**Kick-off: rental palletizing robot for furniture panels**

A firm that rents out automation cells wants a palletizing robot arm with its own panel gripper. Furniture plants hire it for a season, then it moves on. Operators change often, crashes happen, and there is wood dust everywhere. We plan 500 a year.

**Work**
- 180 kg at the tool face, gripper included, at 3,195 mm from the turning axis.
- Panels from 1,400 x 700 to 2,400 x 1,200 mm, the largest up to 90 kg, taken from closed stacks. Hirers must be able to adapt the gripper to other formats with hand tools.
- Stacks may stand all round the robot. With the stack's centre 2.6 m from the turning axis, it must handle panel tops from 150 to 1,800 mm above the floor.
- The gripper stays level in transfer, turns the panel in plan, and tilts by 10° to peel panels apart.
- A half turn, fully loaded at full reach, in 3 s or less.

**Site**
- No more than 1.2 x 1.2 m of floor.
- No single lift above 1,250 kg; hirers have small trucks.
- IP65, two shifts.
- Our existing control cabinet takes 400 V three-phase; the hall gives 6 bar air.
- The firm's other tools fit a 125 mm pitch circle to ISO 9409-1 with an 80 mm pilot and a 10 mm pin, but with twelve M12 screws.

**Hard use**
- If the controls fail at full load and speed, the turning column and the arm must be stopped mechanically. Whatever takes the hit must be renewable on site.
- A motor must be exchangeable on site without draining oil.

**Cost**
- Works cost of €38,000 for arm, gripper and whatever it stands on, without the cabinet.

We are machine builders with our own machining shop. No single tool may cost more than €15,000, and final assembly has two fitters and one crane.

**Design reasoning**

**What the load asks**

The stretched arm at full load sets nearly everything. Renters overload machines, so I size the holding torques for 180 kg of panels on top of a 70 kg gripper, although the rating includes the gripper.

**Reaching the stack**

1. **A jointed arm.** A gantry serving 3.2 m all round needs a bridge over 6 m long and posts outside the permitted floor square. I take a 1,350 mm upper arm and a 1,220 mm forearm, with the shoulder 350 mm ahead of the turning axis and the tool face 280 mm beyond the wrist. With A2 5° above level and the forearm level, that gives 350 + 1,345 + 1,220 + 280 = 3,195 mm.

2. **A 900 mm pedestal.** The cups end 402 mm below the tool face, and the wrist axis lies 250 mm above it. For the top panel the wrist must therefore be at 2,452 mm. Standing on the floor, the shoulder would be 2,653 mm from that point, and the two arms span 2,570. On the pedestal the distances are 2,156 mm at the top of the stack and 2,116 at the bottom.

3. **A driven wrist instead of parallel rods.** Rods would save a motor and reducer, but they only hold the gripper level and put many pivots in the dust. Peeling needs tilt, so A5 gets its own drive. A6 turns the panel. That makes five axes.

**Holding 250 kg at the end of the arm**

4. **Two motor sizes.** A1 to A3 share a 27 N m motor, A5 and A6 an 11 N m one. This keeps the renter's spares and our purchasing simple.

5. **Bought cycloidal reducers.** Their angular-contact bearings are also the joint's bearings, so the castings need no others for the joint itself. At 85% efficiency, and within the reducers' own limits:

| Axis | Ratio | Rated / peak, N m |
|---|---|---|
| A1 | 223 | 4,900 / 12,250 |
| A2 | 241 | 5,531 / 16,388 |
| A3 | 233 | 5,347 / 13,500 |
| A5 | 121 | 1,131 / 3,600 |
| A6 | 110 | 980 / 2,450 |

6. **A gas-loaded cylinder helps A2.** The overload alone asks 250 x 9.81 x 2.845 = 7.0 kN m; with the arm's own weight I estimate 12.6. Without help, A2 would need a motor of about 62 N m. A 70 mm bore and 36 mm rod leave 2,831 mm², which pull 42 kN at 150 bar. On a 198 mm crank, whose lever is 194 mm with the arm stretched, that is about 8.2 kN m. Over the range it leaves A2 an estimated 5.2 kN m at most. Warm gas at 187 bar pulls 53 kN; 48 mm from its seat, that bends the 60 mm tail pin with 120 MPa.

7. **Iron near the column, aluminium beyond the elbow.** Base, turntable and upper arm are ductile iron, which is cheap and over twice as stiff as aluminium. Forearm and wrist are A356-T6; the same shapes in iron would weigh 2.6 times as much, and A3 has no torque for that. With 11 mm walls, the forearm's section 380 mm from the elbow has about 460,000 mm³, so A3's peak torque stresses it with about 30 MPa.

**Stopping a runaway arm**

8. **Plastic that yields.** Stretched and loaded, the arm has about 3,400 kg m² round A1: 180 x 3.195², plus estimated arm masses. At 105°/s that is 5.7 kJ. A rubber bumper would throw the arm back. A PA6 bar of 35 x 30 mm, 99 mm long, absorbs the energy in 47 mm of crush and ends at about 170 kN. A1 turns ±185°, more than a fixed stop allows, so a lug pushes a dog along a curved slot until it meets the bar. The cover over the slot reaches 6 mm under the turntable's rim; in one piece it couldn't be lifted over the dog with the turntable in place. It is therefore parted across its middle, and each half slides out from under the rim once the dog is pushed to the other side.

9. **Round polyethylene buffers on A2, A3 and A5.** They are met about 1.5° beyond the working range. One M6 screw holds each, on a steel sleeve that keeps the plastic from creeping.

**Lines through turning joints**

10. **Hollow A1 and A6.** Guard tubes of 120 and 58 mm bore carry the lines through the middle, where they twist instead of sweeping round. An oil seal and a dust wiper run on each tube.

11. **Two conduits.** The 52 mm harness runs inside the upper arm, safe from knocks; the 68 mm air and bus conduit runs outside, where it is easily changed. At the elbow both make wide loops, 1,060 and 1,320 mm long, so that A3 swings them more than it bends them. Power, data and air all enter at one connector panel behind the base.

**Gripping from a closed stack**

12. **Suction cups.** Clamps need free edges, which a closed stack doesn't offer. Eighteen 80 mm cups at 270 N hold 4,860 N, 5.5 times the weight of a 90 kg panel. Each cup has its own valve. The smallest panel covers six cups, whose outer edges span 1,200 x 606 mm.

13. **Slotted 40 mm profile.** Five 1,900 mm rails hang under two side frames. Each cup holder slides after one screw is loosened. A welded frame would fix the format.

**Making 500 a year**

- Castings: sand cast, the hollow ones with cores, then milled. Dies for such pieces would far exceed €15,000. The shape needs 2° of draft, 4 mm of stock on machined faces, and openings for the cores.
- Pedestal: flame-cut plates and a rolled tube, welded. The top plate is faced, drilled and tapped afterwards, so weld distortion doesn't reach the robot's seat.
- Pinions: turned, splined, hobbed, case-hardened and ground.
- Brackets and flat covers: laser-cut steel, bent where needed. Each bracket has one bend.
- Gripper: sawn profile and tube, laser-cut plates.
- Bought: motors, reducers, bearings, seals, accumulators, clamps, valves, cups.

**Assembly and service**

1. Weld the pedestal and anchor it with eight M20.
2. Join turntable, A1 reducer and base on the bench. Set them on two pins and fasten eight M24.
3. Add the A2 reducer and upper arm, then the forearm with its A3 reducer, then the wrist.
4. Slide in pinions and motors. Each pinion has an oil seal and one or two bearings of its own, so a motor should come off its spline by four screws while the oil stays in. Its brake leaves with it, so for A2, A3 and A5 the arm is blocked first, at A2 both ways, because the balancer lifts an empty arm.
5. Build the balancer, slide it onto the tail pin, swing it into the crank, pin it and charge it.
6. Fit conduits, fill with oil, and zero each axis: a gauge presses a sprung feeler into a V notch on the next link.
7. Screw on the gripper.

**Check against the brief**

- 180 kg at 3,195 mm: met for holding torque, by calculation. The reducers' bearing moments, in service and in a crash, need the supplier's confirmation.
- Panels: size and weight met; 70 kg of gripper leaves 110 kg. Sideways hold: open; the fast half turn pulls a 90 kg panel with about 1.4 kN, and the cups' grip on dusty board must be measured. Hand adjustment: met.
- Stack from 150 to 1,800 mm at 2.6 m: met; A2 stands at −11° and −55°, inside its −140° to −5°.
- All-round work: met, ±185°. Level and 10° tilt: met; A5 stands at −58° and −11° there, within −135° to 90°.
- Half turn in 3 s: met by calculation. 12,250 / 3,400 gives 3.6 rad/s², hence 2.2 s.
- Floor: met. The plate is 1,040 mm across, and the panel's sockets reach 571 mm behind the axis. The cabinet's plugs stand out further, about 1 m above the floor.
- Single lift: met, with the arm estimated at 1,093 kg. Pedestal (450 kg) and gripper (70 kg) travel separately.
- IP65: to be tested. Two shifts: not shown; motor heating and reducer life over the daily cycle have to be worked out.
- 400 V: met by the motors; the cabinet's amplifiers must be checked for 56 A peaks. 6 bar air: not shown; the pressure the ejectors need must be confirmed by their supplier, and the losses before them calculated.
- Tool face: met. The pin pressed into the flange has a 10 mm head, and our gripper's adapter a 10 mm hole, so that one pin serves all tools. A 12 mm head would have to be changed for a plain 10 mm pin before another tool fits.
- Mechanical stops: sized for column and arm with the motors cut off, to be tested. Still open is the cover over the A1 bars: the lug strikes the dog 61 mm above the bar's middle, so 170 kN also tips it with about 10 kN m. Whether the cover's halves and their screws hold the dog down has to be worked out; they aren't sized for it yet. The gearing must be inspected after a hit.
- Renewal on site: met. The buffers of A2, A3 and A5 come off with one screw each. For a bar of A1, the fitter undoes the ten screws of one half of the cover and slides it out.
- Motor exchange without draining: to be tested. Only the motor's spigot keeps the pinion in its seat, so the fitter must see that it doesn't follow the motor out. A retaining ring for its bearing must be added; it isn't in the model yet.
- €38,000: not costed. Iron castings, two motor sizes and sawn profile serve it. Quotes are due before release, also for each pattern and core box against the €15,000 limit.
- Two fitters, one crane: not shown. The hours for 500 a year must be planned, and props designed for the arm, which has no brakes until its motors are in.

**Weak spots**

- In the overload case A3 and A5 work at their rated torque, with practically nothing left.
- A6 has no mechanical stop; only the controller limits it. What a torn air hose would do to a held panel is still to be settled.
- The elbow loops bend to about three conduit diameters. The supply loop at the shoulder comes down to an estimated 149 mm radius with A2 folded back, against the 150 mm I ask of the conduit. That is a miss: the loop must be lengthened or its clamp moved. Then both need a flexing test.

design.py (build123d, millimetres) builds the pieces and their assembly, and ends with product, the parts list, where each made piece names the folder of its shop programs. Part 1 of 6:

FILE: design.py
"""Five-axis palletizing robot, 180 kg at 3195 mm, on a round pedestal, with a suction frame for furniture panels."""
from functools import cache
from math import acos, asin, atan2, cos, degrees, hypot, pi, radians, sin, tan
from types import SimpleNamespace as Sizes

from build123d import *


# ---- Axes
SHOULDER_X, SHOULDER_Z = 350, 675  # A2, from A1 and above the feet
UPPER_ARM_L, FOREARM_L = 1350, 1220
WRIST_X, FLANGE_Z = 280, -250  # the tool flange, from A5
POSE_A1, POSE_A2, POSE_A3, POSE_A6 = 20, -66.5, 125, 54.5
POSE_A5 = -POSE_A2 - POSE_A3  # the flange stays level
TRAVEL = {"A1": (-185, 185), "A2": (-140, -5), "A3": (0, 155), "A5": (-135, 90), "A6": (-350, 350)}  # A6 has no buffers: the controller limits it
PAYLOAD_KG, GRIPPER_KG, PEDESTAL_KG = 180, 70, 450

# ---- Shop sizes
DRAFT = tan(radians(2))
STOCK = 4  # on the machined faces of castings
LEAD_IN, EDGE_BREAK, SHEET_BREAK = 0.8, 1, 0.5
SPIGOT_PLAY = 0.1  # off the spigot's diameter
PITCH = {3: 0.5, 4: 0.7, 5: 0.8, 6: 1, 8: 1.25, 10: 1.5, 12: 1.75, 16: 2, 20: 2.5, 24: 3}
CLEAR = {3: 3.4, 4: 4.5, 5: 5.5, 6: 6.6, 8: 9, 10: 11, 12: 13.5, 16: 17.5, 20: 22, 24: 26}
CAP_HEAD = {3: (5.5, 2.5), 4: (7, 3), 5: (8.5, 4), 6: (10, 5), 8: (13, 6), 10: (16, 8), 12: (18, 10), 16: (24, 14)}  # ISO 4762: across, key

# ---- Servo motors: z = 0 on the flange, the shaft toward -z
M40_PLUG, M23_PLUG = (40, 80), (23, 56)  # thread, length
MAIN_MOTOR = Sizes(name="AC servo motor 6.9 kW, 27 N m at standstill, 14.6 N m at 4500 rpm, 400 V 19 A, with 24 V brake and resolver", torque=27, peak=80,
                   square=190, flange=18, body=184, cap=136, length=320, spigot=180, circle=215, screw=12, screw_l=40, spline=(26, 32, 6), shaft_l=30,
                   shaft=35, bearing=(72, 17), nose=62, stator=(92, 160, 45, 185), rotor_holes=None, brake=(228, 272), resolver=(284, 306), o_ring=140, plugs=(M40_PLUG, M23_PLUG))
WRIST_MOTOR = Sizes(name="AC servo motor 2.3 kW, 11 N m at standstill, 4.9 N m at 4500 rpm, 400 V 8 A, with 24 V brake and resolver", torque=11, peak=35,
                    square=126, flange=12, body=116, cap=112, length=235, spigot=110, circle=130, screw=8, screw_l=30, spline=(16, 20, 4), shaft_l=20,
                    shaft=20, bearing=(47, 14), nose=44, stator=(70, 102, 34, 128), rotor_holes=(22, 8, 10), brake=(164, 194), resolver=(202, 220), o_ring=84, plugs=(M23_PLUG, M23_PLUG))
MOTOR_SPIGOT_L, RESOLVER_D = 5, 52

# ---- Input pinions: z = 0 on the motor's flange; bearing and seal as bore, outside, width. Those that mesh on one side have two bearings, a spacer apart
A1_PINION = Sizes(motor=MAIN_MOTOR, module=2.5, teeth=19, span=(-127, -98), bearing=(45, 85, 19), spacer=16, seal=(55, 72, 8), clip=(42.5, 1.75), neck=40)
ARM_PINION = Sizes(motor=MAIN_MOTOR, module=1.5, teeth=18, span=(-76, -58), bearing=(45, 85, 19), spacer=0, seal=(55, 72, 8), clip=(42.5, 1.75), neck=22)
A5_PINION = Sizes(motor=WRIST_MOTOR, module=1.25, teeth=18, span=(-70, -56), bearing=(30, 62, 16), spacer=0, seal=(40, 55, 8), clip=(28.6, 1.5), neck=18)
A6_PINION = Sizes(motor=WRIST_MOTOR, module=1.5, teeth=23, span=(-88, -70), bearing=(30, 62, 16), spacer=6, seal=(40, 55, 8), clip=(28.6, 1.5), neck=30)
BACKLASH, BEARING_PRESS, HOUSING_PRESS = 0.12, 0.015, 0.03  # bearing seats: k5 and N7

# ---- Cycloidal reducers: z = 0 on the carrier's face, the motor toward +z; rows: radius, screws in a cluster, degrees apart; dowels: their angles on case and carrier;
# through: where the heads of screws through the carrier lie; face_rings: the O-rings inside and outside those screws; drain: its radius;
# hub_spring: bore, outside, sheet, working height, waves; top: the face that the guard tube comes out of
DRAIN_ANGLE, OIL_WAY, DRAIN_RING = 180, 8, 11
A1 = Sizes(name="A1", pinion=A1_PINION, pose=POSE_A1 + DRAIN_ANGLE, speed=105, rated=4900, motor_z=255, carrier=340, spigot=380, outside=460, flange=(32, 60), height=105, bore=138,
           ring=(218, 18, 12), tapped=range(12, 18), rows=((145, 6, 12),), screw=16, through=0, posts=(90, 152), dowels=(-10, 300), drain=156,
           pins=(172, 60, 4), throw=1.5, cam=66, module=2, sun=78, planet=45, face=18, wheel=(119, 130, 155), toward=110,
           hub_bearing=(150, 190, 20), hub_spring=(174, 189, 0.8, 4, 7), tube=(120, 130, 170, 12), top=213, tube_lead=(124, 9), tube_seal=(130, 150, 10), wiper=(130, 140, 7))
A2 = Sizes(name="A2", pinion=ARM_PINION, pose=-POSE_A2, speed=107, rated=7000, motor_z=216, carrier=320, spigot=352, outside=400, flange=(40, 80), height=140, bore=48,
           ring=(188, 24, 12), tapped=(), rows=((115, 4, 14), (84, 1, 0)), screw=16, through=124, posts=(70, 130), dowels=(0, 180), face_rings=(120, 275),
           pins=(160, 60, 4), throw=1.5, cam=52, module=1.5, sun=18, planet=72, face=14, wheel=None)
A3 = Sizes(name="A3", pinion=ARM_PINION, pose=POSE_A3, speed=114, rated=5400, motor_z=203, carrier=240, spigot=272, outside=322, flange=(35, 65), height=127, bore=44,
           ring=(149, 30, 10), tapped=(), rows=((92, 4, 14), (70, 3, 18)), screw=12, through=0, posts=(70, 105), dowels=(0, 180),
           pins=(122, 58, 3.5), throw=1.25, cam=48, module=1.5, sun=18, planet=72, face=14, wheel=None)
A5 = Sizes(name="A5", pinion=A5_PINION, pose=POSE_A5, speed=173, rated=1600, motor_z=155, carrier=176, spigot=200, outside=238, flange=(25, 48), height=85, bore=32,
           ring=(110, 12, 8), tapped=range(12), rows=((66, 3, 17.5),), screw=12, through=72, posts=(52, 75), dowels=(0, 180), face_rings=(105, 155),
           pins=(87, 40, 3), throw=1.25, cam=30, module=1.25, sun=18, planet=54, face=10, wheel=None)
A6 = Sizes(name="A6", pinion=A6_PINION, pose=-POSE_A6, speed=242, rated=980, motor_z=177, carrier=180, spigot=210, outside=250, flange=(22, 42), height=75, bore=69,
           ring=(116, 12, 8), tapped=(), rows=((78, 3, 30),), screw=8, through=0, posts=(48, 74), dowels=(-15, 300), drain=77,
           pins=(90, 40, 3), throw=1.25, cam=28, module=1.25, sun=63, planet=33, face=10, wheel=(115, 90, 105), toward=90,
           hub_bearing=(75, 95, 10), hub_spring=(86, 94, 0.6, 3, 5), tube=(58, 65, 100, 9), top=155, tube_lead=(61, 6), tube_seal=(65, 80, 8), wiper=(65, 75, 7))
PILOT = 4  # how deep a carrier sits in its link
DOWEL, DOWEL_L, DOWEL_OUT = 8, 20, 9
DIAMOND_LANDS, DIAMOND_PLAY, DIAMOND_PRESS = {5: 1, 8: 1.6, 10: 2}, 0.04, 0.025  # by a diamond pin's head, the width of its two lands; off the head (e8); on its shank (s6, tight in any H7 hole)
CAPTIVE_WASHERS = {8: (17, 2), 12: (24, 3)}  # hardened, under heads that bear on aluminium: 175 and 210 MPa at most
POST_ANGLE, CRANK_STEP, CRANK_FLOOR, LOBE_PLAY, CASE_GROOVE_Z = 52, 14, 14, 0.25, 8
CORD, SQUEEZE, SEAL_PRESS = 2.5, 0.105, 0.3  # the cord of all O-rings; how much of a seal's section its lip gives; the oversize of its rubber case
BONDED_SEALS = {6: (6.7, 11, 1), 10: (10.7, 16, 1.5)}  # under the floor screws of the boxes
TUBE_PILOT_L = 12  # carries a guard tube's O-ring
TUBE_LAND_L, TUBE_SHANK, WIPER_LIP = 28, 0.6, 3  # the hardened and ground land; how much thicker the tube is below it; how far a wiper's lip stands out
HUB_SLIDE = 0.04  # a hub bearing's outer ring slides in its seat, G7, and its wave spring takes up 0.5 either way
EFFICIENCY = 0.85
A1_Z, A2_Y, A3_Y, A5_Y, A6_Z = 190, -90, -170, 10, -225  # the carriers' faces

# ---- Zeroing. The service gauge goes on a cartridge's collar and presses its feeler onto the next link; the axis is jogged until the feeler lies deepest in the notch.
# r, angle, seat: where the cartridge sits; lug: how thick its link is there; at: the angle of the axis at the notch
A1_ZERO = Sizes(r=271, angle=0, seat=("+Z", 278), lug=28, at=30)
A2_ZERO = Sizes(r=262, angle=125, seat=("+Y", 18), lug=31, at=-120)
A3_ZERO = Sizes(r=180, angle=5, seat=("-Y", -193), lug=27, at=130)
A5_ZERO = Sizes(r=142, angle=60, seat=("-Y", -18), lug=30, at=-90)
A6_ZERO = Sizes(r=146, angle=45, seat=("+Z", -188), lug=33, at=0)
CARTRIDGE = Sizes(thread=10, thread_l=14, nose=8, nose_l=28, collar=14, top=20, key=8, socket=4, floor=2)
FEELER = Sizes(d=4, play=0.04, tip=-35, top=16, stroke=5, groove=3.2, clip=(7, 0.6))
FEELER_SPRING = Sizes(wire=0.5, outer=6, active_coils=5, free_length=14, fitted_length=11)  # lifts the feeler clear with 2 N
NOTCH_BELOW, NOTCH_DEPTH = 38, 2.5  # from the cartridge's seat to the notched face; the V of 90 degrees
NOTCH_BLOCK, NOTCH_BLOCK_R, NOTCH_BLOCK_SCREWS = (-9, 46, -26, 26, 4), 110, [(0, 9), (0, -9)]  # on the tool flange
NOTCH_PIN, NOTCH_PINS = (5, 12), [(0, 20), (0, -20)]  # a round and a diamond pin in H7: they keep the notch within 0.02

# ---- End stops. Their plastic buffers yield: they are upset between flat faces, and renewed after a hit. They take the stretched arm at rated load and speed:
#   A1 5.7 kJ over 47 mm, 170 kN at the last (PA6, which flows at 85 MPa); A2 4.4 kJ over 26 mm, 220 kN; A3 1.2 kJ over 17 mm, 92 kN; A5 0.4 kJ over 12 mm, 48 kN (polyethylene, 35 MPa).
# ends: of the travel of the link that carries the buffers; r, y: where they lie; half: half the width of the blocks; gap: between the blocks at the overrun; rays: the angles of the struck faces there
OVERRUN, STOP_CORNER = 3, 8
BUFFER_SCREW, BUFFER_FLOOR, BUFFER_EDGE = (6, 20), 5, 2
BUFFER_SLEEVE = Sizes(bore=6.4, d=10, flange=12.5, flange_t=1)  # it bears the screw's preload, so that the plastic doesn't creep
A2_STOP = Sizes(ends=TRAVEL["A2"], r=245, y=-52, half=37, gap=60, buffer=(70, 66), rays=(-17, 27))
A3_STOP = Sizes(ends=TRAVEL["A3"], r=192, y=-132, half=27, gap=35, buffer=(46, 40), rays=(355, 160))
A5_STOP = Sizes(ends=sorted(-end for end in TRAVEL["A5"]), r=148, y=36, half=18, gap=20, buffer=(32, 24), rays=(160, 200))

# ---- Pedestal
PEDESTAL_H = 900
PEDESTAL_D, PEDESTAL_WALL, PEDESTAL_ARC = 770, 12, 359.8
PEDESTAL_PLATE_D, PEDESTAL_PLATE_BORE, TOP_PLATE_T, FLOOR_PLATE_T = 1040, 560, 30, 25
ANCHOR_CIRCLE, ANCHORS = 930, 8

# ---- Base. Outlines are belts round circles (x, y, radius); a negative radius is a hollow corner
FOOT_T, FOOT_CIRCLE, FOOT_SPREAD = 30, 920, 8.3
FOOT_PIN, FOOT_PIN_L, FOOT_PIN_DEPTH = 20, 50, 28
FOOT_QUARTER = [(395, 172, -40), (395, 275, 20), (272, 395, 20)]
BASE_LEVELS = [(20, 350, 208, 374), (60, 328, 175, 370), (100, 315, 147, 368), (140, 301, 118, 366), (176, 285, 91, 354),
               (210, 269, 72, 308), (240, 253, 56, 250)]  # z, cone radius, a fork hump's corner
BASE_CORNER, BASE_WALL, BASE_ROOF_Z, BASE_WELL_D = 35, 15, 160, 480
FORK_Y, FORK_Z, FORK_WALL = (206, 370), (94, 164), 9
BAY_X, BAY_HALF, BAY_Z = 236, 100, 145  # the bay in front
A1_DRAIN_X, A1_DRAIN_Z = 232, 175  # the drain plug in its back wall
NOSE_X, NOSE_HALF, NOSE_Z = -372, 135, 228
NOSE_WINDOW, NOSE_WINDOW_Z, NOSE_SCREWS = (160, 90), 110, (210, 140)
DOG_R, DOG_TRAVEL, DOG_SLOT, DOG_SLOT_DEPTH, DOG_COVER_T = 300, 17, 60, 40, 12  # the trailing stop of A1
DOG_SHOE, DOG_SHOE_ANGLE, DOG_CORNER, DOG_POST, DOG_TOP = 59.5, 9.5, 6, (36, 50), 278
DOG_BUFFER, DOG_BUFFER_R, DOG_BUFFER_ANGLE = (35, 30), 297, 19  # it fills 44% of the slot's section, and 83% once it is upset
DOG_SLOT_ANGLE, DOG_WINDOW_ANGLE = DOG_TRAVEL + DOG_SHOE_ANGLE + DOG_BUFFER_ANGLE, DOG_TRAVEL + 14
BASE_EARTH = (-365, 222, FOOT_T - 1)

# ---- Turntable
DRUM = [(0, 232), (246, 232), (245, 310), (208, 334), (205, 372), (180, 396), (0, 396)]
POCKET_ANGLES, POCKET_R, POCKET_D, POCKET_Z = range(240, 341, 20), 228, 40, 274
CHEEK = [(SHOULDER_X, SHOULDER_Z, 224), (100, 400, 28), (170, 345, 28), (330, 345, -90)]
CHEEK_Y, CHEEK_FLOOR_Y, CHEEK_WALL, CHEEK_BORE = 145, 96, 24, 260
NECK_ANGLE, NECK_R = 234, 256  # where the converter box sits
NECK_ROOM = [(120, 414, 22), (200, 414, 22), (280, 468, 11), (SHOULDER_X, SHOULDER_Z, -202), (142, 600, 11)]
SADDLE, SADDLE_Y = [(-150, 385, 20), (98, 385, 20), (84, 625, 30), (-130, 470, 25)], -98
TAIL_PIVOT = (-400, 640)
TAIL, TAIL_Y = [(*TAIL_PIVOT, 62), (-170, 340, 26), (-112, 375, 26), (-118, 480, 34), (-275, 628, 50)], -150
TAIL_ROOM, TAIL_BLOCK_Y, RUN_OFF_TOP = [(*TAIL_PIVOT, 46), (-220, 412, 20), (-132, 414, 22), (-128, 460, 22), (-282, 632, 30)], -100, 482
TAIL_WINDOW, SHELF_Y, SHELF_Z = (-290, 532, 46), -156, 392
STOP_LUG = [(DOG_R, 0, 26), (215, 0, 44)]
SEAL_BOSS_Y = 88  # the wall behind the guard tube's seal and wiper
HORN_Y = -82  # the two horns that the buffers of A2 meet
MOTOR_PLATE_D, MOTOR_PLATE_T, MOTOR_PLATE_GROOVE, A2_PLUGS = 296, 44, -36, [(0, 112), (0, -112)]
LIFT_EAR = (128, 880)
TIE_HOLES = [(-10, 470), (-300, 610)]  # for cable ties

# ---- Arms. Rows: x, near side, far side, half height, near bevel (z, y), far bevel (z, y), how far the bevels are rounded
UPPER_ARM_ROWS = [(0, -300, -93, 216, 50, 56, 22, 22, 0.2), (250, -299, -97, 168, 55, 55, 27, 27, 0.2), (520, -292, -114, 138, 57, 51, 30, 30, 0.2),
                  (900, -282, -141, 124, 46, 42, 28, 28, 0.2), (1200, -275, -168, 132, 24, 24, 12, 12, 0.28), (UPPER_ARM_L, -275, -174, 138, 12, 12, 5, 5, 0.35)]
UPPER_ARM_PARTING, UPPER_ARM_WALL, RIB_T = -220, 12, 9
HEEL_X, HUB_Y = 40, -135  # where the box ends over the shoulder's hub
HUB_X, HEEL_WALL_Z, HEEL_ROOT_R, CRANK_ROOT_R = 220, -168, 25, 10  # the hub spans the box, and the lower wall thickens toward its end
CRANK, CRANK_R, CRANK_Y, CLEVIS = (-5, 198), 50, -304, (-262, -198)
CRANK_RELIEF, CRANK_BACK_Y = [(-25, 204, 32), (0, 0, -172), (100, 181, 32), (0, 250, 60)], -142  # the hub's rim is hollowed behind the crank, for an even wall
ELBOW_RECESS_R, ELBOW_RECESS_Y = 108, -200
HUB_DISH_D, HUB_DISH_DEPTH, DRAIN_D = 96, 10, 6.6
HARNESS_HOLE, HARNESS_HOLE_X, HARNESS_HOLE_R, HARNESS_HOLE_Y = (142, 76), 1153, 36, -274  # milled, with a faced rim
EDGE_GUARD_T, EDGE_GUARD_LIP, EDGE_GUARD_DEPTH = 3, 4, 13  # the rubber strip that lines it
UPPER_ARM_CLAMPS = [(150, CRANK_Y, 16), (1025, -284, 5)]
CLAMP_WALL = 20  # between each of these and the harness's clamp inside the arm
UPPER_ARM_BOSS, HEEL_SCREWS, HEEL_SCREW_Y = (150, CRANK_Y, 72), [(95, -80), (75, -92)], -299  # for extra equipment
UPPER_ARM_EARTH, UPPER_ARM_EARTH_Y = (5, 70), HUB_Y + 1
FOREARM_ROWS = [(0, -100, 65, 172, 5, 5, 24, 40, 0.4), (150, -100, 65, 158, 22, 20, 50, 48, 0.4), (380, -100, 61, 132, 55, 44, 61, 52, 0.4),
                (760, -101, 41, 114, 60, 48, 54, 46, 0.4), (1000, -114, 19, 111, 63, 56, 35, 30, 0.4), (FOREARM_L, -134, 4, 120, 76, 68, 14, 14, 0.45)]
FOREARM_PARTING, FOREARM_WALL, TIP_WALL_Y, STOP_WALL_Y = -30, 11, -34, -72
A3_RECESS_R, FOREARM_PAD = 130, (48, 130, 135, 177, 6)
FOREARM_TAIL = [(-181, 55, 26), (-125, 5, 30), (-80, 100, 36), (-156, 116, 24)]
TIP_HOLE, TIP_PORT = (1178, 5, 47), (1292, 37, 19)
HAND_HOLE, HAND_HOLE_Y, HAND_HOLE_SCREWS = (345, 0, 42), 70, 56
FOREARM_CLAMPS = [(558, -108, 0), (1018, -124, -30)]
FOREARM_BOSSES = [(556, -108, 62), (1016, -124, 44)]  # for extra equipment
ELBOW_SCREWS, ELBOW_BRACKET_AT = [(273, 57), (332, 20)], (300, 173)
FOREARM_EYE, FOREARM_EARTH, FOREARM_EARTH_ANGLE = (255, -45, 160), (280, 2), 148

# ---- Wrist
WRIST_CHEEK = [(0, 0, 128), (215, -135, 52), (230, -108, 34), (165, -22, -36)]
WRIST_POCKET = [(112, -108, 22), (150, -108, 26)]
WRIST_RELIEF, WRIST_RELIEF_Y = (150, 190, -72, -57, 5), (-14, 46)  # under the horn of A5 the top is cast low, as no cutter reaches there
WRIST_BARREL = [(0, -235), (141, -235), (141, -206), (128, -174), (124, -82), (112, -61), (0, -61)]
WRIST_TOP_Z, WRIST_SKIRT_Z, WRIST_SKIRT_D = -70, -221, 253
WRIST_CLAMP, WRIST_CLAMP_TURN = (244, -140, -112), -10
MAST_Y = -125
TOOL_FLANGE_D, TOOL_CIRCLE, TOOL_PILOT, TOOL_PIN, TOOL_BORE = 244, 125, 80, 10, 60
FLANGE_HEAD_Z, FLANGE_RIM_T, TOOL_PIN_ANGLE = 9, 16, 60

# ---- Balancer: x along it from the rear pivot
BALANCER_Y = -230
PIVOT_BEARING = (45, 75, 40)
PIN_D, PIN_LAND, PIN_PLAY = 60, 54, 0.03  # where a pin sits in its casting; what bears on an inner ring
PIVOT_PIN, PIVOT_SPACER_L = (48, 74, 24, 32), 10  # at the crank: the head's length, shank, thread, its length
TAIL_PIN, TAIL_PIN_PRESS = (80, 66), 0.07  # the length of its seat, its collar; s6
PIVOT_FACE_Y, PIVOT_KEY, PIVOT_KEY_DEPTH = -182, 17, 10
BALANCER_HALF = 46  # half the width of its eye and head
CYLINDER_EYE = [(0, 0, 56), (56, -45, 6), (56, 45, 6)]
BARREL_X, BARREL_D = (62, 330), 84
BARREL_BORE, BARREL_PILOT, BREATHER = 70, (75, 4), (50, 30)
HEAD_X, HEAD_END, GALLERY_X = 390, 134, 353
HEAD = [(20, 88, 26), (12, 118, 16), (-12, 118, 16), (-20, 88, 26), (-20, -88, 26), (-12, -118, 16), (12, -118, 16), (20, -88, 26)]
ACCUMULATOR_Z, GAUGE_Z, VALVE_Z = 106, 76, -56
GLAND_SPIGOT, GLAND_L, GLAND_T, BELLOWS_NECK = 72, 24, 14, 56
ROD_D, ROD_PLAY, ROD_L, ROD_THREAD, ROD_PITCH, ROD_END, PISTON_L = 36, 0.08, 334, 27, 2, 32, 64
ROD_RELIEF, ROD_FLATS = 4, (27, 14)  # the width of the round relief; across the spanner flats, their width
ROD_NECK, ROD_NECK_L, ROD_LEAD = 33, 32, 4  # the flats lie on a neck that the seal's lip clears, ahead of a lead-in of 20 degrees
BAND_T, BAND_W, BAND_GAP, PISTON_BANDS, GLAND_BAND = 1.5, 10, 0.25, (3, 26), -5  # the guide bands keep the metal this gap apart
GLAND_TOP, WIPER = 26, (36, 44, 5)
ROD_SEAL_ID = 36  # rod diameter
ROD_SEAL_OD = 46  # groove diameter
ROD_SEAL_H = 7  # height of the seal
ROD_SEAL_Z, ROD_SEAL_GROOVE, ROD_SEAL_GAP = -11, 8, 0.15  # it is folded into a closed groove, ISO 5597, with this gap behind its heel
PISTON_SEAL, PISTON_SEAL_Z = (60, 70, 7), 16
BELLOWS_FOLDS, BELLOWS_ROOT, BELLOWS_D, BELLOWS_WALL = 9, 44, 90, 1  # 400 mm of folded wall for a span of 31 to 242
CUFF_L, CUFF_T, CUFF_GROOVE, CUFF_GAP, CUFF_GRIP, CUFF_CLIP = 9, 2, 1, 4, 0.2, (7, 0.8)  # each cuff is clipped into a groove; the gap lies between the rod's cuff and its eye
ROD_EYE_L, ROD_EYE_HALF = 90, 25
ROD_EYE = [(0, 0, 49), (6 - ROD_EYE_L, 18, 6), (6 - ROD_EYE_L, -18, 6)]

# ---- Conduit clamps
CLAMP_H, CLAMP_SCREWS, CLAMP_FOOT_T = 55, 64, 12
CLAMP_FOOT_W, RISER_H, INNER_FOOT_T = 30, 25, 16  # the blocks under the clamps of shelf and wrist; the foot of a clamp inside the upper arm
CLAMP_RING_W, CLAMP_RING_T, CLAMP_STEM = 36, 11, 26
WEDGE_X, WEDGE_W, WEDGE_SEAT, WEDGE_TILT, WEDGE_TURN = (-46, 69), 40, (22, 0, 35), 20, 10  # under the upper arm's top clamp
SWIVEL_H, SWIVEL_PIN, SWIVEL_PLAY, SWIVEL_TRAVEL, POSE_SWIVEL = 75, 16, 0.2, 50, -12  # the forearm's clamp turns on its foot
WEAR_RING, WEAR_RING_TURN, WEAR_RING_TILT = (1010, -207, -54), 3, 3  # it rides on the wrist's loop in place of a second fixed clamp, which would kink it
SUPPLY_D, HARNESS_D, LOOM_D, AIR_D, BUS_D = 68, 52, 22, 20, 13  # the two conduits, the wrist's loom, the air hose and the bus cable
LOOM_WAY, LOOM_CLIP, LOOM_CLIP_WAY, LOOM_CLIP_T, FOREARM_CLIP_TURN = (-70, 20), (WRIST_X - 88, -40), (-22, 13), 1.6, -93
NODE_LEAD_D, SIGNAL_D, EARTH_D = 10, 7, 7  # the bus and the 24 V lead of the valve terminal; resolver and data leads; 16 mm2
HOSE_CLAMP_WAYS = [(28, AIR_D), (46, NODE_LEAD_D), (59, NODE_LEAD_D)]
AIR_COUPLING, BUS_COUPLING, COUPLING_L, COUPLING_TAIL = (497, -145), (456, -150), 72, 12  # where the gripper's lines plug in, at the foot of the mast
COUPLING_PLATE = [(322, -103), (436, -103), (436, -170), (517, -170), (517, -125), (424, -37), (322, -37)]
TIES = [(376, -147, 249, 222, -14), (309, -80, 118, 196, -33)]  # x, y, z, lean and slew; the arch leans sideways, past the forearm when the wrist folds up
BUNDLE, BUNDLE_D = [(5.5, 0), (-8.7, -5.1), (-8.7, 5.1)], 31  # the three lines in a tie

# ---- Bent brackets: the bend runs along x over the span
BRACKET_T, BRACKET_R = 8, 10
SHELF = Sizes(span=(-240, -115), foot=[(-115, 55), (-240, 55)], screws=[(-215, 37), (-140, 37)], tapped=True, apart=CLAMP_SCREWS, clamp_angles=(0, 0), clamps=[(-140, 294), (-45, 200)],
              upright=[(-115, 110), (8, 175), (8, 225), (-85, 320), (-195, 320), (-240, 200)])  # both clamps stand outside the balancer's swing
ELBOW_BRACKET = Sizes(span=(-52, 50), foot=[(50, 123), (-25, 170), (-52, 170)], screws=[(ELBOW_BRACKET_AT[0] - x, ELBOW_BRACKET_AT[1] - z) for x, z in ELBOW_SCREWS],
                      tapped=True, apart=CLAMP_SCREWS, clamp_angles=(-35, -65), clamps=[(-45, 175), (35, 190)],  # one clamp on each face; both lean, so that the loops run in on a curve
                      upright=[(72, 155), (36, 238), (-92, 212), (-92, 170)])
MAST = Sizes(span=(318, 432), foot=[(432, 45), (385, 92), (318, 92)], screws=[(338, 44), (368, 72)], tapped=False, apart=30, clamp_angles=(52,), clamps=[(584, 314)],
             upright=[(492, 112), (556, 238), (626, 336), (622, 372), (528, 378)])

# ---- Boxes: length, width, depth, wall, floor screws
JUNCTION_BOX = Sizes(size=(380, 200), depth=165, wall=8, screws=NOSE_SCREWS, screw=10, lid_screw=6, z=140)
CONVERTER_BOX = Sizes(size=(210, 148), depth=62, wall=8, screws=(110, 110), screw=6, lid_screw=5)
BOX_FLOOR, BOX_CORNER, COVER_T = 7, 14, 4
GASKET, GASKET_REBATE = (4, 3), 2  # foam cord, squeezed by a third when the lid meets the rim
# the lines through the base's window, as y, z, diameter
ENTRIES = {"A1": (4, 85, 13), "A2": (24, 85, 13), "loom": (-30, 90, 20), "data": (-6, 130, SIGNAL_D), "air": (38, 130, AIR_D), "bus": (14, 130, BUS_D)}
GLAND_X, CABLE_GLANDS, GLAND_THREAD = 102, [(-24, 34), (24, 34)], 32  # the board plugs pass through their bodies
BOARD, BOARD_HOLES, STANDOFF_L = (140, 90, 1.6), (128, 78), 12
BOARD_SOCKETS = [(54, y) for y in range(-25, 26, 10)]  # supply and data, then the five resolvers
MOTOR_SOCKET, MOTOR_SOCKET_SCREWS = (0, -45), (130, 32)
DATA_SOCKET, BUS_SOCKET, AIR_INLET, EARTH_STUD = (70, 15), (-20, 15), (-80, 15), (-130, -45)
LUG_T, LUG_END, CONTACT_WASHER, EARTH_NUT_T = 2, (23.5, 0, 3.75), (8.2, 18, 1.4), 6.8

# ---- Gripper: z = 0 on the tool flange, the rails along x
ADAPTER_D, ADAPTER_T, GRIPPER_PLATE = 160, 20, (580, 420, 12)
PROFILE, PROFILE_CORE, SLOT_LIP, SLOT_DEPTH = 40, 6.75, 4.5, 12.2
BEAM_L, BEAM_X, BEAM_GAP, END_PLATE_T = 800, 270, 105, 8
BEAM_POST, BEAM_POST_Y, HEAVY_WASHER = (10, 30), 105, (8.4, 21, 4)
RAIL_L, RAIL_Y = 1900, (-380, -210, -45, 210, 380)
PLATE_SCREWS = [(way * BEAM_X, y) for way in (1, -1) for y in (-180, 0, 180)]
HOLDER, HOLDER_SCREW_X, PLUNGER_Y = (64, 50, 44), 20, 33
PLUNGER_L, PLUNGER_PORT, CUP_D, CUP_H, G_QUARTER = 155, 32, 80, 28, 13.16
# each cup: its rail, the side of the rail, and x
CUPS = [(0, -1, -900), (0, -1, 0), (0, -1, 915), (1, -1, -540), (1, -1, 0), (1, -1, 580), (1, 1, -900), (1, 1, 915), (2, 1, -900),
        (2, 1, 915), (3, -1, 915), (3, -1, -900), (3, 1, 580), (3, 1, 0), (3, 1, -540), (4, 1, 915), (4, 1, 0), (4, 1, -900)]
PANEL_SENSOR = (2, 1, 420)
VALVE_X, VALVE_PLATE, VALVE_POST_L, VALVE_SCREWS, VALVE_HALF, VALVE_PITCH = -825, (200, 540, 6), 104, (100, 506), 70, 18
VALVE_POST, VALVE_POSTS = (10, 20), [(x, y) for x in (86, -86) for y in (RAIL_Y[3], RAIL_Y[1])]
NODE_SOCKETS, NODE_PLUG_L = [(-228, z) for z in range(19, 80, 20)] + [(-192, 59)], 45  # two vacuum switches, panel sensor, 24 V, fieldbus
RAIL_CAP_T = 4
EJECTORS, EJECTOR_SCREWS = [(-130, -160), (-130, 160)], 120
REGULATOR, REGULATOR_SCREWS = (-175, 30), 44
DUCT_L, DUCT_Y, DUCT_SCREWS, FILTER_Y = 560, 70, 400, -180


# ================================================================ Outlines and bodies
def polar(r, angle, about=(0, 0)):
    return about[0] + r * cos(radians(angle)), about[1] + r * sin(radians(angle))


def circle_of(r, count, start=0, about=(0, 0)):
    return [polar(r, start + 360 * k / count, about) for k in range(count)]


def corners(length, width, about=(0, 0)):
    return [(about[0] + a * length / 2, about[1] + b * width / 2) for a, b in ((1, 1), (-1, 1), (-1, -1), (1, -1))]


def oblong(u0, u1, v0, v1, r):
    """The corner circles of a rounded rectangle."""
    return [(u1 - r, v1 - r, r), (u0 + r, v1 - r, r), (u0 + r, v0 + r, r), (u1 - r, v0 + r, r)]


def spot(axis, level, point):
    """A point on a face across that axis: (y, z) on X, (x, z) on Y, (x, y) on Z."""
    u, v = point[:2]
    return Vector({"X": (level, u, v), "Y": (u, level, v), "Z": (u, v, level)}[axis[-1]])


def outward(side):
    return spot(side, -1 if side[0] == "-" else 1, (0, 0))


def belt(circles, axis, level, inset=0):
    """The smooth outline that runs anticlockwise round these circles."""
    circles = [(u, v, r - inset) for u, v, r in circles]
    if len(circles) == 1:
        return Wire.make_circle(circles[0][2], Plane(spot(axis, level, circles[0]), z_dir=outward(axis)))
    pairs = list(zip(circles, circles[1:] + circles[:1]))
    normals = [degrees(atan2(b[1] - a[1], b[0] - a[0]) - acos((a[2] - b[2]) / hypot(b[0] - a[0], b[1] - a[1]))) for a, b in pairs]
    on = lambda c, angle: spot(axis, level, polar(c[2], angle, c))
    edges = []
    for (a, b), first, last in zip(pairs, normals[-1:] + normals, normals):
        sweep = (last - first) % 360 - 360 * (a[2] < 0)
        edges += [Edge.make_three_point_arc(on(a, first), on(a, first + sweep / 2), on(a, last)), Edge.make_line(on(a, last), on(b, last))]
    return Wire(edges)


def prism(circles, axis, start, end):
    return Solid.extrude(Face(belt(circles, axis, start)), outward(axis) * (end - start))


def slab(circles, axis, start, end, widest, edges=(0, 0)):
    """A cast body of that outline, drafted both ways from its widest level, with its end edges rounded."""
    solid = Solid.make_loft([belt(circles, axis, level, DRAFT * abs(level - widest)) for level in sorted({start, widest, end})], ruled=True)
    for level, radius in zip((start, end), edges):
        if radius:
            solid = solid.fillet(radius, solid.edges().filter_by_position(getattr(Axis, axis), level - 0.01, level + 0.01))
    return solid


def turned(profile, at=(0, 0)):
    """A body of revolution about z, from (radius, z) points."""
    return Solid.revolve(Face(Wire.make_polygon([(at[0] + r, at[1], z) for r, z in profile])), 360, Axis((*at, 0), (0, 0, 1)))


def drum(profile, at=(0, 0)):
    """A cast body of revolution that lies on its side in the mould: its end faces fall away from the parting."""
    heights, r = [z for _, z in profile], max(r for r, _ in profile) + 30
    return turned(profile, at) & slab(oblong(at[0] - r, at[0] + r, min(heights) + 1, max(heights) - 1, 15), "Y", -r, r, 0)


def half_section(row, parting, wall, way):
    """An arm's section above (1) or below (-1) its middle, as runs of points: flat sides, rounded bevels, and a crown on the parting."""
    x, near, far, half, near_z, near_y, far_z, far_y, k = row
    half, runs = half - wall, []
    for side, inward, bevel_z, bevel_y in ((near + wall, 1, near_z, near_y), (far - wall, -1, far_z, far_y)):
        bevel_z, bevel_y = (max(b - 0.6 * wall, 4) for b in (bevel_z, bevel_y))
        at = lambda y, z: Vector(x, y, way * z)
        shoulder = half - DRAFT * abs(parting - side - inward * bevel_y)
        middle, low, high, crown = at(side, 0), at(side, shoulder - bevel_z), at(side + inward * bevel_y, shoulder), at(parting, half)
        a, b, c, d = low - Vector(0, 0, way * k * bevel_z), low + (high - low) * k, high - (high - low) * k, high + (crown - high).normalized() * k * bevel_y
        runs += [run[::inward] for run in [(middle, a), (a, low, b), (b, c), (c, high, d), (d, crown)][::inward]]
    return runs


def limb(rows, parting, wall=0, round_ends=(True, True)):
    """An arm lofted along x through its rows, or the room inside it. A round end is its section swung about the joint's axis."""
    edge = lambda run: Edge.make_line(*run) if len(run) == 2 else Edge.make_bezier(*run)
    halves = {way: [half_section(row, parting, wall, way) for row in rows] for way in (1, -1)}
    faces, last = [], len(rows) - 1
    for strip in [*zip(*halves[1]), *zip(*halves[-1])]:
        slopes = [[(b - a) / (b.X - a.X) for a, b in zip(strip[max(k - 1, 0)], strip[min(k + 1, last)])] for k in range(last + 1)]
        for k in range(last):
            third = (rows[k + 1][0] - rows[k][0]) / 3
            leaving, arriving = ([p + slope * step for p, slope in zip(strip[n], slopes[n])] for n, step in ((k, third), (k + 1, -third)))
            faces.append(Face.make_bezier_surface([list(strip[k]), leaving, arriving, list(strip[k + 1])]))
    for end, way, rounded in zip((0, last), (-1, 1), round_ends):
        if rounded:
            faces += [Face.revolve(edge(run), 180, Axis((rows[end][0], 0, 0), (0, way, 0))) for run in halves[1][end]]
        else:
            faces.append(Face(Wire([edge(run) for run in halves[1][end] + halves[-1][end]])))
    return Solid(Shell(faces)).fix()


def gear_outline(module, teeth, z, backlash=BACKLASH, phase=0):
    """Involute teeth of 20 degrees, the first on +x."""
    pitch = module * teeth / 2
    base, tip, root = pitch * cos(radians(20)), pitch + module, pitch - 1.25 * module
    involute = lambda r: tan(acos(min(base / r, 1))) - acos(min(base / r, 1))
    half = lambda r: degrees((pi * module / 2 - backlash) / (2 * pitch) + involute(pitch) - involute(r))
    edges = []
    for k in range(teeth):
        at = lambda r, side, n=k: (*polar(r, phase + 360 * n / teeth + side * half(r)), z)
        edges += [Edge.make_three_point_arc(at(root, -1), at(pitch, -1), at(tip, -1)), Edge.make_line(at(tip, -1), at(tip, 1)),
                  Edge.make_three_point_arc(at(tip, 1), at(pitch, 1), at(root, 1)), Edge.make_line(at(root, 1), at(root, -1, k + 1))]
    return Wire(edges)


def spline_outline(minor, major, width):
    """Six straight-sided splines, ISO 14."""
    low, high = (degrees(atan2(width, (d * d - width * width) ** 0.5)) for d in (minor, major))
    return [polar(d / 2, 60 * k + a) for k in range(6) for d, a in ((minor, -low), (major, -high), (major, high), (minor, low), (minor, 30))]


# ================================================================ Machined features
# A face is (side, level), as ("-Y", -105), or ("slant", plane). Each feature is cut from the part being built, and kept for its machine program.
FEATURES = []


def below(face, depth):
    return face[0], face[1] + depth * (1 if face[0][0] == "-" else -1)


def plane_at(face, point):
    """The plane at that point of a face."""
    return Plane(face[1].location * Pos(*point)) if face[0] == "slant" else Plane(spot(*face, point), z_dir=outward(face[0]))


def cut_round(face, points, profile):
    cutter = turned(profile)
    add([cutter.moved(plane_at(face, p).location) for p in points], mode=Mode.SUBTRACT, clean=False)


def faced(face, u0, u1, v0, v1):
    """A pad is milled flat."""
    FEATURES.append(Sizes(kind="face", face=face, points=[(u0, v0), (u1, v1)]))
    outline = Wire.make_polygon([spot(*face, p) for p in ((u0, v0), (u1, v0), (u1, v1), (u0, v1))])
    add(Solid.extrude(Face(outline), outward(face[0]) * 4 * STOCK), mode=Mode.SUBTRACT, clean=False)


def seat(face, points, d, depth, cored=0, above=0, lead=LEAD_IN):
    """A bored or milled round seat with a lead-in, opened from a cored hole or from the solid."""
    FEATURES.append(Sizes(kind="seat", face=face, points=points, d=d, depth=depth, cored=cored, above=above, lead=lead))
    bevel = [(d / 2, -lead), (d / 2 + lead, 0)] if lead else []
    cut_round(face, points, [(0, -depth), (d / 2, -depth), *bevel, (d / 2 + lead, above + 0.5), (0, above + 0.5)])


def spot_faced(face, points, d, above):
    """A flat seat for a screw head, sunk from that far above it."""
    FEATURES.append(Sizes(kind="spot", face=face, points=points, d=d, above=above))
    cut_round(face, points, [(0, 0), (d / 2, 0), (d / 2, above), (0, above)])


def drill_point(d, depth):
    return [(0, -depth - (d <= 25) * d / 2 * tan(radians(20))), (d / 2, -depth)]


def drilled(face, points, d, depth):
    FEATURES.append(Sizes(kind="drill", face=face, points=points, d=d, depth=depth))
    cut_round(face, points, [*drill_point(d, depth), (d / 2, 0.5), (0, 0.5)])


def reamed(face, points, d, depth):
    """An H7 hole for a pin."""
    FEATURES.append(Sizes(kind="ream", face=face, points=points, d=d, depth=depth, drill=d - 0.3, drill_depth=depth + 2))
    cut_round(face, points, [*drill_point(d - 0.3, depth + 2), (d / 2 - 0.15, -depth), (d / 2, -depth), (d / 2, -0.5), (d / 2 + 1, 0.5), (0, 0.5)])


def tapped(face, points, d, depth, pitch=None):
    pitch = pitch or PITCH[d]
    core = round((d - pitch) * 20) / 20
    FEATURES.append(Sizes(kind="tap", face=face, points=points, d=d, depth=depth, pitch=pitch, drill=core, drill_depth=depth + 3 * pitch))
    cut_round(face, points, [*drill_point(core, depth + 3 * pitch), (core / 2, -depth), (d / 2, -depth), (d / 2, 0.5), (0, 0.5)])


def notched(face, ends):
    """The V notch that a zeroing feeler drops into."""
    FEATURES.append(Sizes(kind="notch", face=face, points=ends, depth=NOTCH_DEPTH))
    (start, end), up = (spot(*face, p) for p in ends), outward(face[0])
    side = (end - start).normalized().cross(up) * (NOTCH_DEPTH + 1)
    section = Face(Wire.make_polygon([start - up * NOTCH_DEPTH, start + up + side, start + up - side]))
    add(Solid.extrude(section, end - start), mode=Mode.SUBTRACT, clean=False)


def plain_holes(face, points, d, depth):
    """Holes of a bought unit or of a cut blank."""
    cut_round(face, points, [(0, -depth), (d / 2, -depth), (d / 2, 0), (0, 0)])


# ---- What every joint shares
def case_screws(r, about=(0, 0)):
    return circle_of(r.ring[0], r.ring[1], r.dowels[0] + 180 / r.ring[1], about)


def case_dowel(r, about=(0, 0)):
    return polar(r.ring[0], r.dowels[0], about)


def carrier_dowel(r, about=(0, 0), turn=0):
    return polar(r.rows[0][0], turn + r.dowels[1], about)


def dowelled(face, *points):
    reamed(face, list(points), DOWEL, DOWEL_L - DOWEL_OUT + 1)


def cartridge_spot(zero, about=(0, 0), further=0):
    return polar(zero.r + further, zero.angle, about)


def notch_spot(zero, further=0):
    return polar(zero.r + further, zero.angle + zero.at)


def notch_face(zero):
    return below(zero.seat, NOTCH_BELOW)


def cartridge_hole(zero, about=(0, 0)):
    """Tapped right through the lug, from the side of the notch."""
    side, level = below(zero.seat, zero.lug)
    tapped((("+" if side[0] == "-" else "-") + side[1], level), [cartridge_spot(zero, about)], CARTRIDGE.thread, zero.lug + 3)


def zero_notch(zero, length):
    notched(notch_face(zero), [notch_spot(zero, way * length / 2) for way in (1, -1)])


def flank(stop, ray, way, gap, widest, about=(0, 0)):
    """Two corner circles of a cast block that lies anticlockwise (1) or clockwise (-1) of a ray, that gap from it at the buffers' level."""
    aside = way * (gap + STOP_CORNER - DRAFT * abs(stop.y - widest))
    return [(*polar(aside, ray + 90, polar(stop.r + side * (stop.half - STOP_CORNER), ray, about)), STOP_CORNER) for side in (-way, way)]


def buffer_rays(stop):
    return list(zip(stop.rays, (1, -1)))


def struck_rays(stop):
    """Where the buffers meet the other link, a little beyond each end of the range."""
    return [(ray - end - way * OVERRUN, -way) for (ray, way), end in zip(buffer_rays(stop), stop.ends[::-1])]


def buffer_block(stop, widest, about=(0, 0)):
    """The outline of one block that carries both buffers."""
    return [c for ray in buffer_rays(stop) for c in flank(stop, *ray, stop.gap, widest, about)]


def buffer_seats(stop, widest, about=(0, 0)):
    """The drafted flanks that the two buffers stand on."""
    lean = DRAFT if stop.y > widest else -DRAFT
    return [Plane(spot("Y", stop.y, polar(way * stop.gap, ray + 90, polar(stop.r, ray, about))), z_dir=spot("Y", lean, polar(-way, ray + 90))) for ray, way in buffer_rays(stop)]


def buffer_holes(seats):
    for plane in seats:
        tapped(("slant", plane), [(0, 0)], BUFFER_SCREW[0], BUFFER_SCREW[1] - BUFFER_FLOOR + 3)


def bearing_levels(pinion):
    """The lower faces of a pinion's bearings."""
    first = -MOTOR_SPIGOT_L - pinion.bearing[2]
    return [first, first - pinion.spacer - pinion.bearing[2]] if pinion.spacer else [first]


def ring_relief(bearing):
    """The bore of a shoulder that touches the outer ring only."""
    return bearing[1] - 0.35 * (bearing[1] - bearing[0])


def carrier_screws(r, about=(0, 0), turn=0):
    return [polar(radius, turn + post + step * (k - (count - 1) / 2), about) for post in (0, 120, 240) for radius, count, step in r.rows for k in range(count)]


def motor_screws(motor, about=(0, 0)):
    return circle_of(motor.circle / 2, 4, 45, about)


def motor_offset(r, about=(0, 0)):
    """A hollow reducer has its motor beside the bore."""
    return polar(r.pinion.module * (r.wheel[0] + r.pinion.teeth) / 2, r.toward, about) if r.wheel else about


def layers(r):
    """Where a reducer's discs begin and end, the section of its main bearings, and the top of its case."""
    low, high, section = round(0.34 * r.height), round(0.73 * r.height), round(r.height / 7)
    return low, high, section, high + section + 2


def clamp_screws(x, z):
    return [(x - CLAMP_SCREWS / 2, z), (x + CLAMP_SCREWS / 2, z)]


def clamp_pad(x, y, z):
    return slab([(*p, 19) for p in clamp_screws(x, z)], "Y", y - STOCK, y + 40, y + 40)


def case_seat(r, face, at):
    seat(face, [at], r.spigot, layers(r)[3] - r.flange[1] + 2, cored=r.spigot - 5 * STOCK)


def motor_seat(pinion, face, at, wall):
    """The motor's spigot and screws, and below them the seats of the pinion's bearings and seal."""
    bearing_end = -bearing_levels(pinion)[-1]
    seal_end = bearing_end + pinion.seal[2] + 2
    seat(face, [at], pinion.motor.spigot, MOTOR_SPIGOT_L)
    seat(below(face, MOTOR_SPIGOT_L), [at], pinion.bearing[1], bearing_end - MOTOR_SPIGOT_L)
    seat(below(face, bearing_end), [at], pinion.seal[1], pinion.seal[2] + 2)
    seat(below(face, seal_end), [at], pinion.seal[0] + 4, wall - seal_end + 3, lead=0)
    tapped(face, motor_screws(pinion.motor, at), pinion.motor.screw, pinion.motor.screw_l - pinion.motor.flange + 3)


def pinion_room(p, level, roof, at):
    """The core round a pinion's teeth, and up through the seats of its seal and bearings."""
    teeth, neck, seats = p.module * (p.teeth + 2) / 2 + 7.5, p.seal[0] / 2 + 2 - STOCK, p.bearing[1] / 2 - STOCK
    floor, step, top = level + p.span[0] - 6, level + bearing_levels(p)[-1] + STOCK, level - MOTOR_SPIGOT_L - STOCK
    return turned([(0, floor), (teeth, floor), (teeth, roof), (neck, roof), (neck, step), (seats, step), (seats, top), (0, top)], at)

def hub_seats(r, level, at):
    """Over a hollow reducer's wheel: the seat of its bearing and wave spring, that of the guard tube's seal, and that of the wiper which closes the top."""
    face, cored, wiper = ("-Z", level + r.wheel[2] + 5), r.tube[0] - 10, ("-Z", level + r.top - r.wiper[2])
    floor = below(face, r.hub_bearing[2] + r.hub_spring[3])
    seat(face, [at], r.hub_bearing[1] + HUB_SLIDE, floor[1] - face[1], cored=cored)
    seat(floor, [at], r.tube_seal[1], wiper[1] - floor[1], cored=cored)
    seat(wiper, [at], r.wiper[1], r.wiper[2] + 3, cored=cored, lead=0)


def pocket(face, at, size, depth, above=0, corner=11):
    """A milled pocket, slot or window with round corners."""
    FEATURES.append(Sizes(kind="pocket", face=face, points=corners(*size, at)[::2], depth=depth, above=above, corner=corner))
    way = -1 if face[0][0] == "-" else 1
    outline = oblong(at[0] - size[0] / 2, at[0] + size[0] / 2, at[1] - size[1] / 2, at[1] + size[1] / 2, corner)
    add(prism(outline, face[0][1], face[1] - way * depth, face[1] + way * (above + 0.5)), mode=Mode.SUBTRACT, clean=False)


def blended(solid, radius):
    """Joins a cast body to the part being built, with a fillet all round."""
    add(solid)
    fillet(edges(Select.NEW), radius)


def rib(row):
    """A ring rib inside an arm; its window for the core and the harness has rounded edges."""
    x, near, far, half = row[:4]
    plate = prism(oblong(near, far, -half, half, 5), "X", x - RIB_T / 2, x + RIB_T / 2).cut(prism(oblong(near + 30, far - 30, 55 - half, half - 55, 30), "X", x - RIB_T, x + RIB_T))
    return plate.fillet(RIB_T / 2 - 0.5, [edge for face in plate.faces() for window in face.inner_wires() for edge in window.edges()])


def curved_slot(radius, half_angle, width, corner, inset=0):
    """About z, on the -x side, with square ends and round corners."""
    arc = lambda r, way: [polar(r, 180 + way * k * (half_angle - degrees(asin(inset / r)))) for k in (-1, 0, 1)]
    outer, inner = (arc(radius + way * (width / 2 - inset), way) for way in (1, -1))
    face = Face(Wire([Edge.make_three_point_arc(*outer), Edge.make_line(outer[2], inner[0]), Edge.make_three_point_arc(*inner), Edge.make_line(inner[2], outer[0])]))
    return face.fillet_2d(max(corner - inset, 0.5), face.vertices()).outer_wire()


def slotted(z, outline, depth, margin):
    """A recess that takes away all within that margin inside its outline, which is a function of the inset."""
    FEATURES.append(Sizes(kind="outline", face=("+Z", z), points=[(0, 0)], wire=outline(0), inset=outline, depth=depth, inside=True, margin=margin))
    add(Solid.extrude(Face(outline(0)).moved(Pos(0, 0, z - depth)), (0, 0, depth + 0.5)), mode=Mode.SUBTRACT, clean=False)


def oil_port(face, points, wall):
    drilled(face, points, 14.5, wall)
    tapped(face, points, 16, 16, pitch=1.5)


def revolved(inside, outside):
    """A turned body between two contours of (radius, z), each from the lower end up."""
    FEATURES.append(Sizes(kind="turn", inside=inside, outside=outside))
    revolve(Face(Wire.make_polygon([(r, 0, z) for r, z in outside + inside[::-1]])), Axis.Z)


def grooved(root, mouth, low, high):
    """A turned groove from the diameter at its mouth to that at its root."""
    FEATURES.append(Sizes(kind="groove", root=root, mouth=mouth, low=low, high=high))
    past = mouth + (0.5 if mouth > root else -0.5)
    add(turned([(root / 2, low), (past / 2, low), (past / 2, high), (root / 2, high)]), mode=Mode.SUBTRACT)


def relieved(thread, low, high):
    """A half-round relief between a thread and its shoulder."""
    FEATURES.append(Sizes(kind="relief", root=thread - (high - low), mouth=thread, low=low, high=high))
    with Locations((0, 0, (low + high) / 2)):
        Torus(thread / 2, (high - low) / 2, mode=Mode.SUBTRACT)


def blanked(circles, face, depth):
    """A body whose outline is milled from a block."""
    FEATURES.append(Sizes(kind="outline", face=face, points=[(0, 0)], wire=belt(circles, face[0][1], face[1]), depth=depth, inside=False))
    extrude(Face(belt(circles, face[0][1], face[1])), depth, dir=-outward(face[0]))


def cut_plate(outline, thick, size=EDGE_BREAK):
    """A plate that is too large to tumble: the cut edges of its outline and bore are chamfered on both sides."""
    FEATURES.extend(Sizes(kind="edge", face=face, points=[(0, 0)], wire=wire, inside=bool(k), size=size)
                    for face in (("-Z", 0), ("+Z", thick)) for k, wire in enumerate([outline.outer_wire(), *outline.inner_wires()]))
    extrude(outline, thick, dir=(0, 0, 1))
    chamfer(edges().filter_by(Plane.XY), size)


def shouldered(circles, face, depth, margin):
    """All within that margin round an outline is milled down."""
    wire = belt(circles, face[0][1], face[1])
    FEATURES.append(Sizes(kind="outline", face=face, points=[(0, 0)], wire=wire, depth=depth, inside=False, margin=margin))
    extrude(Face(belt(circles, face[0][1], face[1], -margin), [wire]), depth, dir=-outward(face[0]), mode=Mode.SUBTRACT)


# ================================================================ Base
FOOT_BOLTS = [polar(FOOT_CIRCLE / 2, 45 + 90 * k + way * FOOT_SPREAD) for k in range(4) for way in (-1, 1)]
FOOT_PINS = circle_of(FOOT_CIRCLE / 2 + 10, 2, -45)
DOG_COVER_SCREWS = [polar(DOG_R + r, 180 + way * angle) for r in (-43, 43) for way in (1, -1) for angle in (4, 11, 18, 25, 37)]
DOG_BUFFERS = [Rot(0, 0, way * (DOG_SLOT_ANGLE - DOG_BUFFER_ANGLE / 2)) * Pos(-DOG_BUFFER_R, 0, NOSE_Z - DOG_SLOT_DEPTH + DOG_BUFFER[1] / 2) for way in (1, -1)]
DOG_PAD = [(*polar(DOG_R + out, 180 + angle), r) for out, angle, r in ((0, -42, 66), (26, -19, 54), (26, 19, 54), (0, 42, 66))]
BASE_SEAT_Z, FOOT_SEAT_Z = BASE_ROOF_Z + 2, FOOT_T - 2
BASE_SCREWS = carrier_screws(A1, turn=-DRAIN_ANGLE)  # the carrier turns its drain toward the bay


@cache
def base_form():
    """The base's outside, and the rooms that cores keep free."""
    half = FOOT_QUARTER + [(-x, y, r) for x, y, r in FOOT_QUARTER[::-1]]
    level = lambda z, r, x, y, inset=0: belt([(0, 0, r), (x, y, BASE_CORNER), (-x, y, BASE_CORNER), (0, 0, r), (-x, -y, BASE_CORNER), (x, -y, BASE_CORNER)], "Z", z, inset)
    bay = lambda grow: slab(oblong(BAY_X - 4 - grow, 420, -BAY_HALF - grow, BAY_HALF + grow, 20 + grow), "Z", BAY_Z - grow, 260, 260, (8, 0))
    forks = lambda grow: [prism(oblong(*sorted((way * (FORK_Y[0] - grow), way * (FORK_Y[1] + 9 * grow))), FORK_Z[0] - grow, FORK_Z[1] + grow, 14 + grow), "X", -330, 330) for way in (1, -1)]
    cone = Solid.make_loft([level(*row) for row in BASE_LEVELS])
    with BuildPart() as outside:
        add(cone)
        blended(slab(half + [(-x, -y, r) for x, y, r in half], "Z", -STOCK, FOOT_T, -STOCK, (0, 2)), 3)
        add(slab(oblong(NOSE_X - 3 * STOCK, -200, -NOSE_HALF - 9, NOSE_HALF + 9, 22), "Z", -STOCK, NOSE_Z + STOCK, -STOCK))
        add(slab(DOG_PAD, "Z", 10, NOSE_Z + STOCK - 1, 10))
        add(slab([(*notch_spot(A1_ZERO), 17)], "Z", 150, notch_face(A1_ZERO)[1] + STOCK, 150))
        add(slab([(0, 0, BASE_WELL_D / 2 + 2)], "Z", A1_Z + PILOT, 260, 260, (4, 0)), mode=Mode.SUBTRACT)
        add(bay(0), mode=Mode.SUBTRACT)
        add(slab(oblong(205, 300, 12 - BAY_HALF, BAY_HALF - 12, 6), "Z", A1_Z + 2, 260, 260), mode=Mode.SUBTRACT)
    with BuildPart() as room:
        add(Solid.make_loft([level(*row, BASE_WALL) for row in [(-40, *BASE_LEVELS[0][1:]), *BASE_LEVELS[1:5]]], ruled=True))
        split(bisect_by=Plane.XY.offset(BASE_ROOF_Z), keep=Keep.BOTTOM)
        add(slab(oblong(NOSE_X + 22, -258, 13 - NOSE_HALF, NOSE_HALF - 13, 24), "Z", -40, NOSE_Z - DOG_SLOT_DEPTH - 14, -40, (0, 8)))
        add(slab([(x, y, r - 16) for x, y, r in DOG_PAD] + [(0, 0, -225)], "Z", -40, NOSE_Z - DOG_SLOT_DEPTH - 16, -40, (0, 8)))
        add([bay(BASE_WALL), *forks(FORK_WALL)], mode=Mode.SUBTRACT)
    with BuildPart() as nose:
        add(prism(oblong(-NOSE_WINDOW[0] / 2, NOSE_WINDOW[0] / 2, NOSE_WINDOW_Z - NOSE_WINDOW[1] / 2, NOSE_WINDOW_Z + NOSE_WINDOW[1] / 2, 16), "X", NOSE_X - 10, -250))
        add(prism(oblong(-160, 160, -20, NOSE_Z + 20, 10), "X", NOSE_X - 70, NOSE_X))
    return outside.part, [room.part, *forks(0), nose.part]
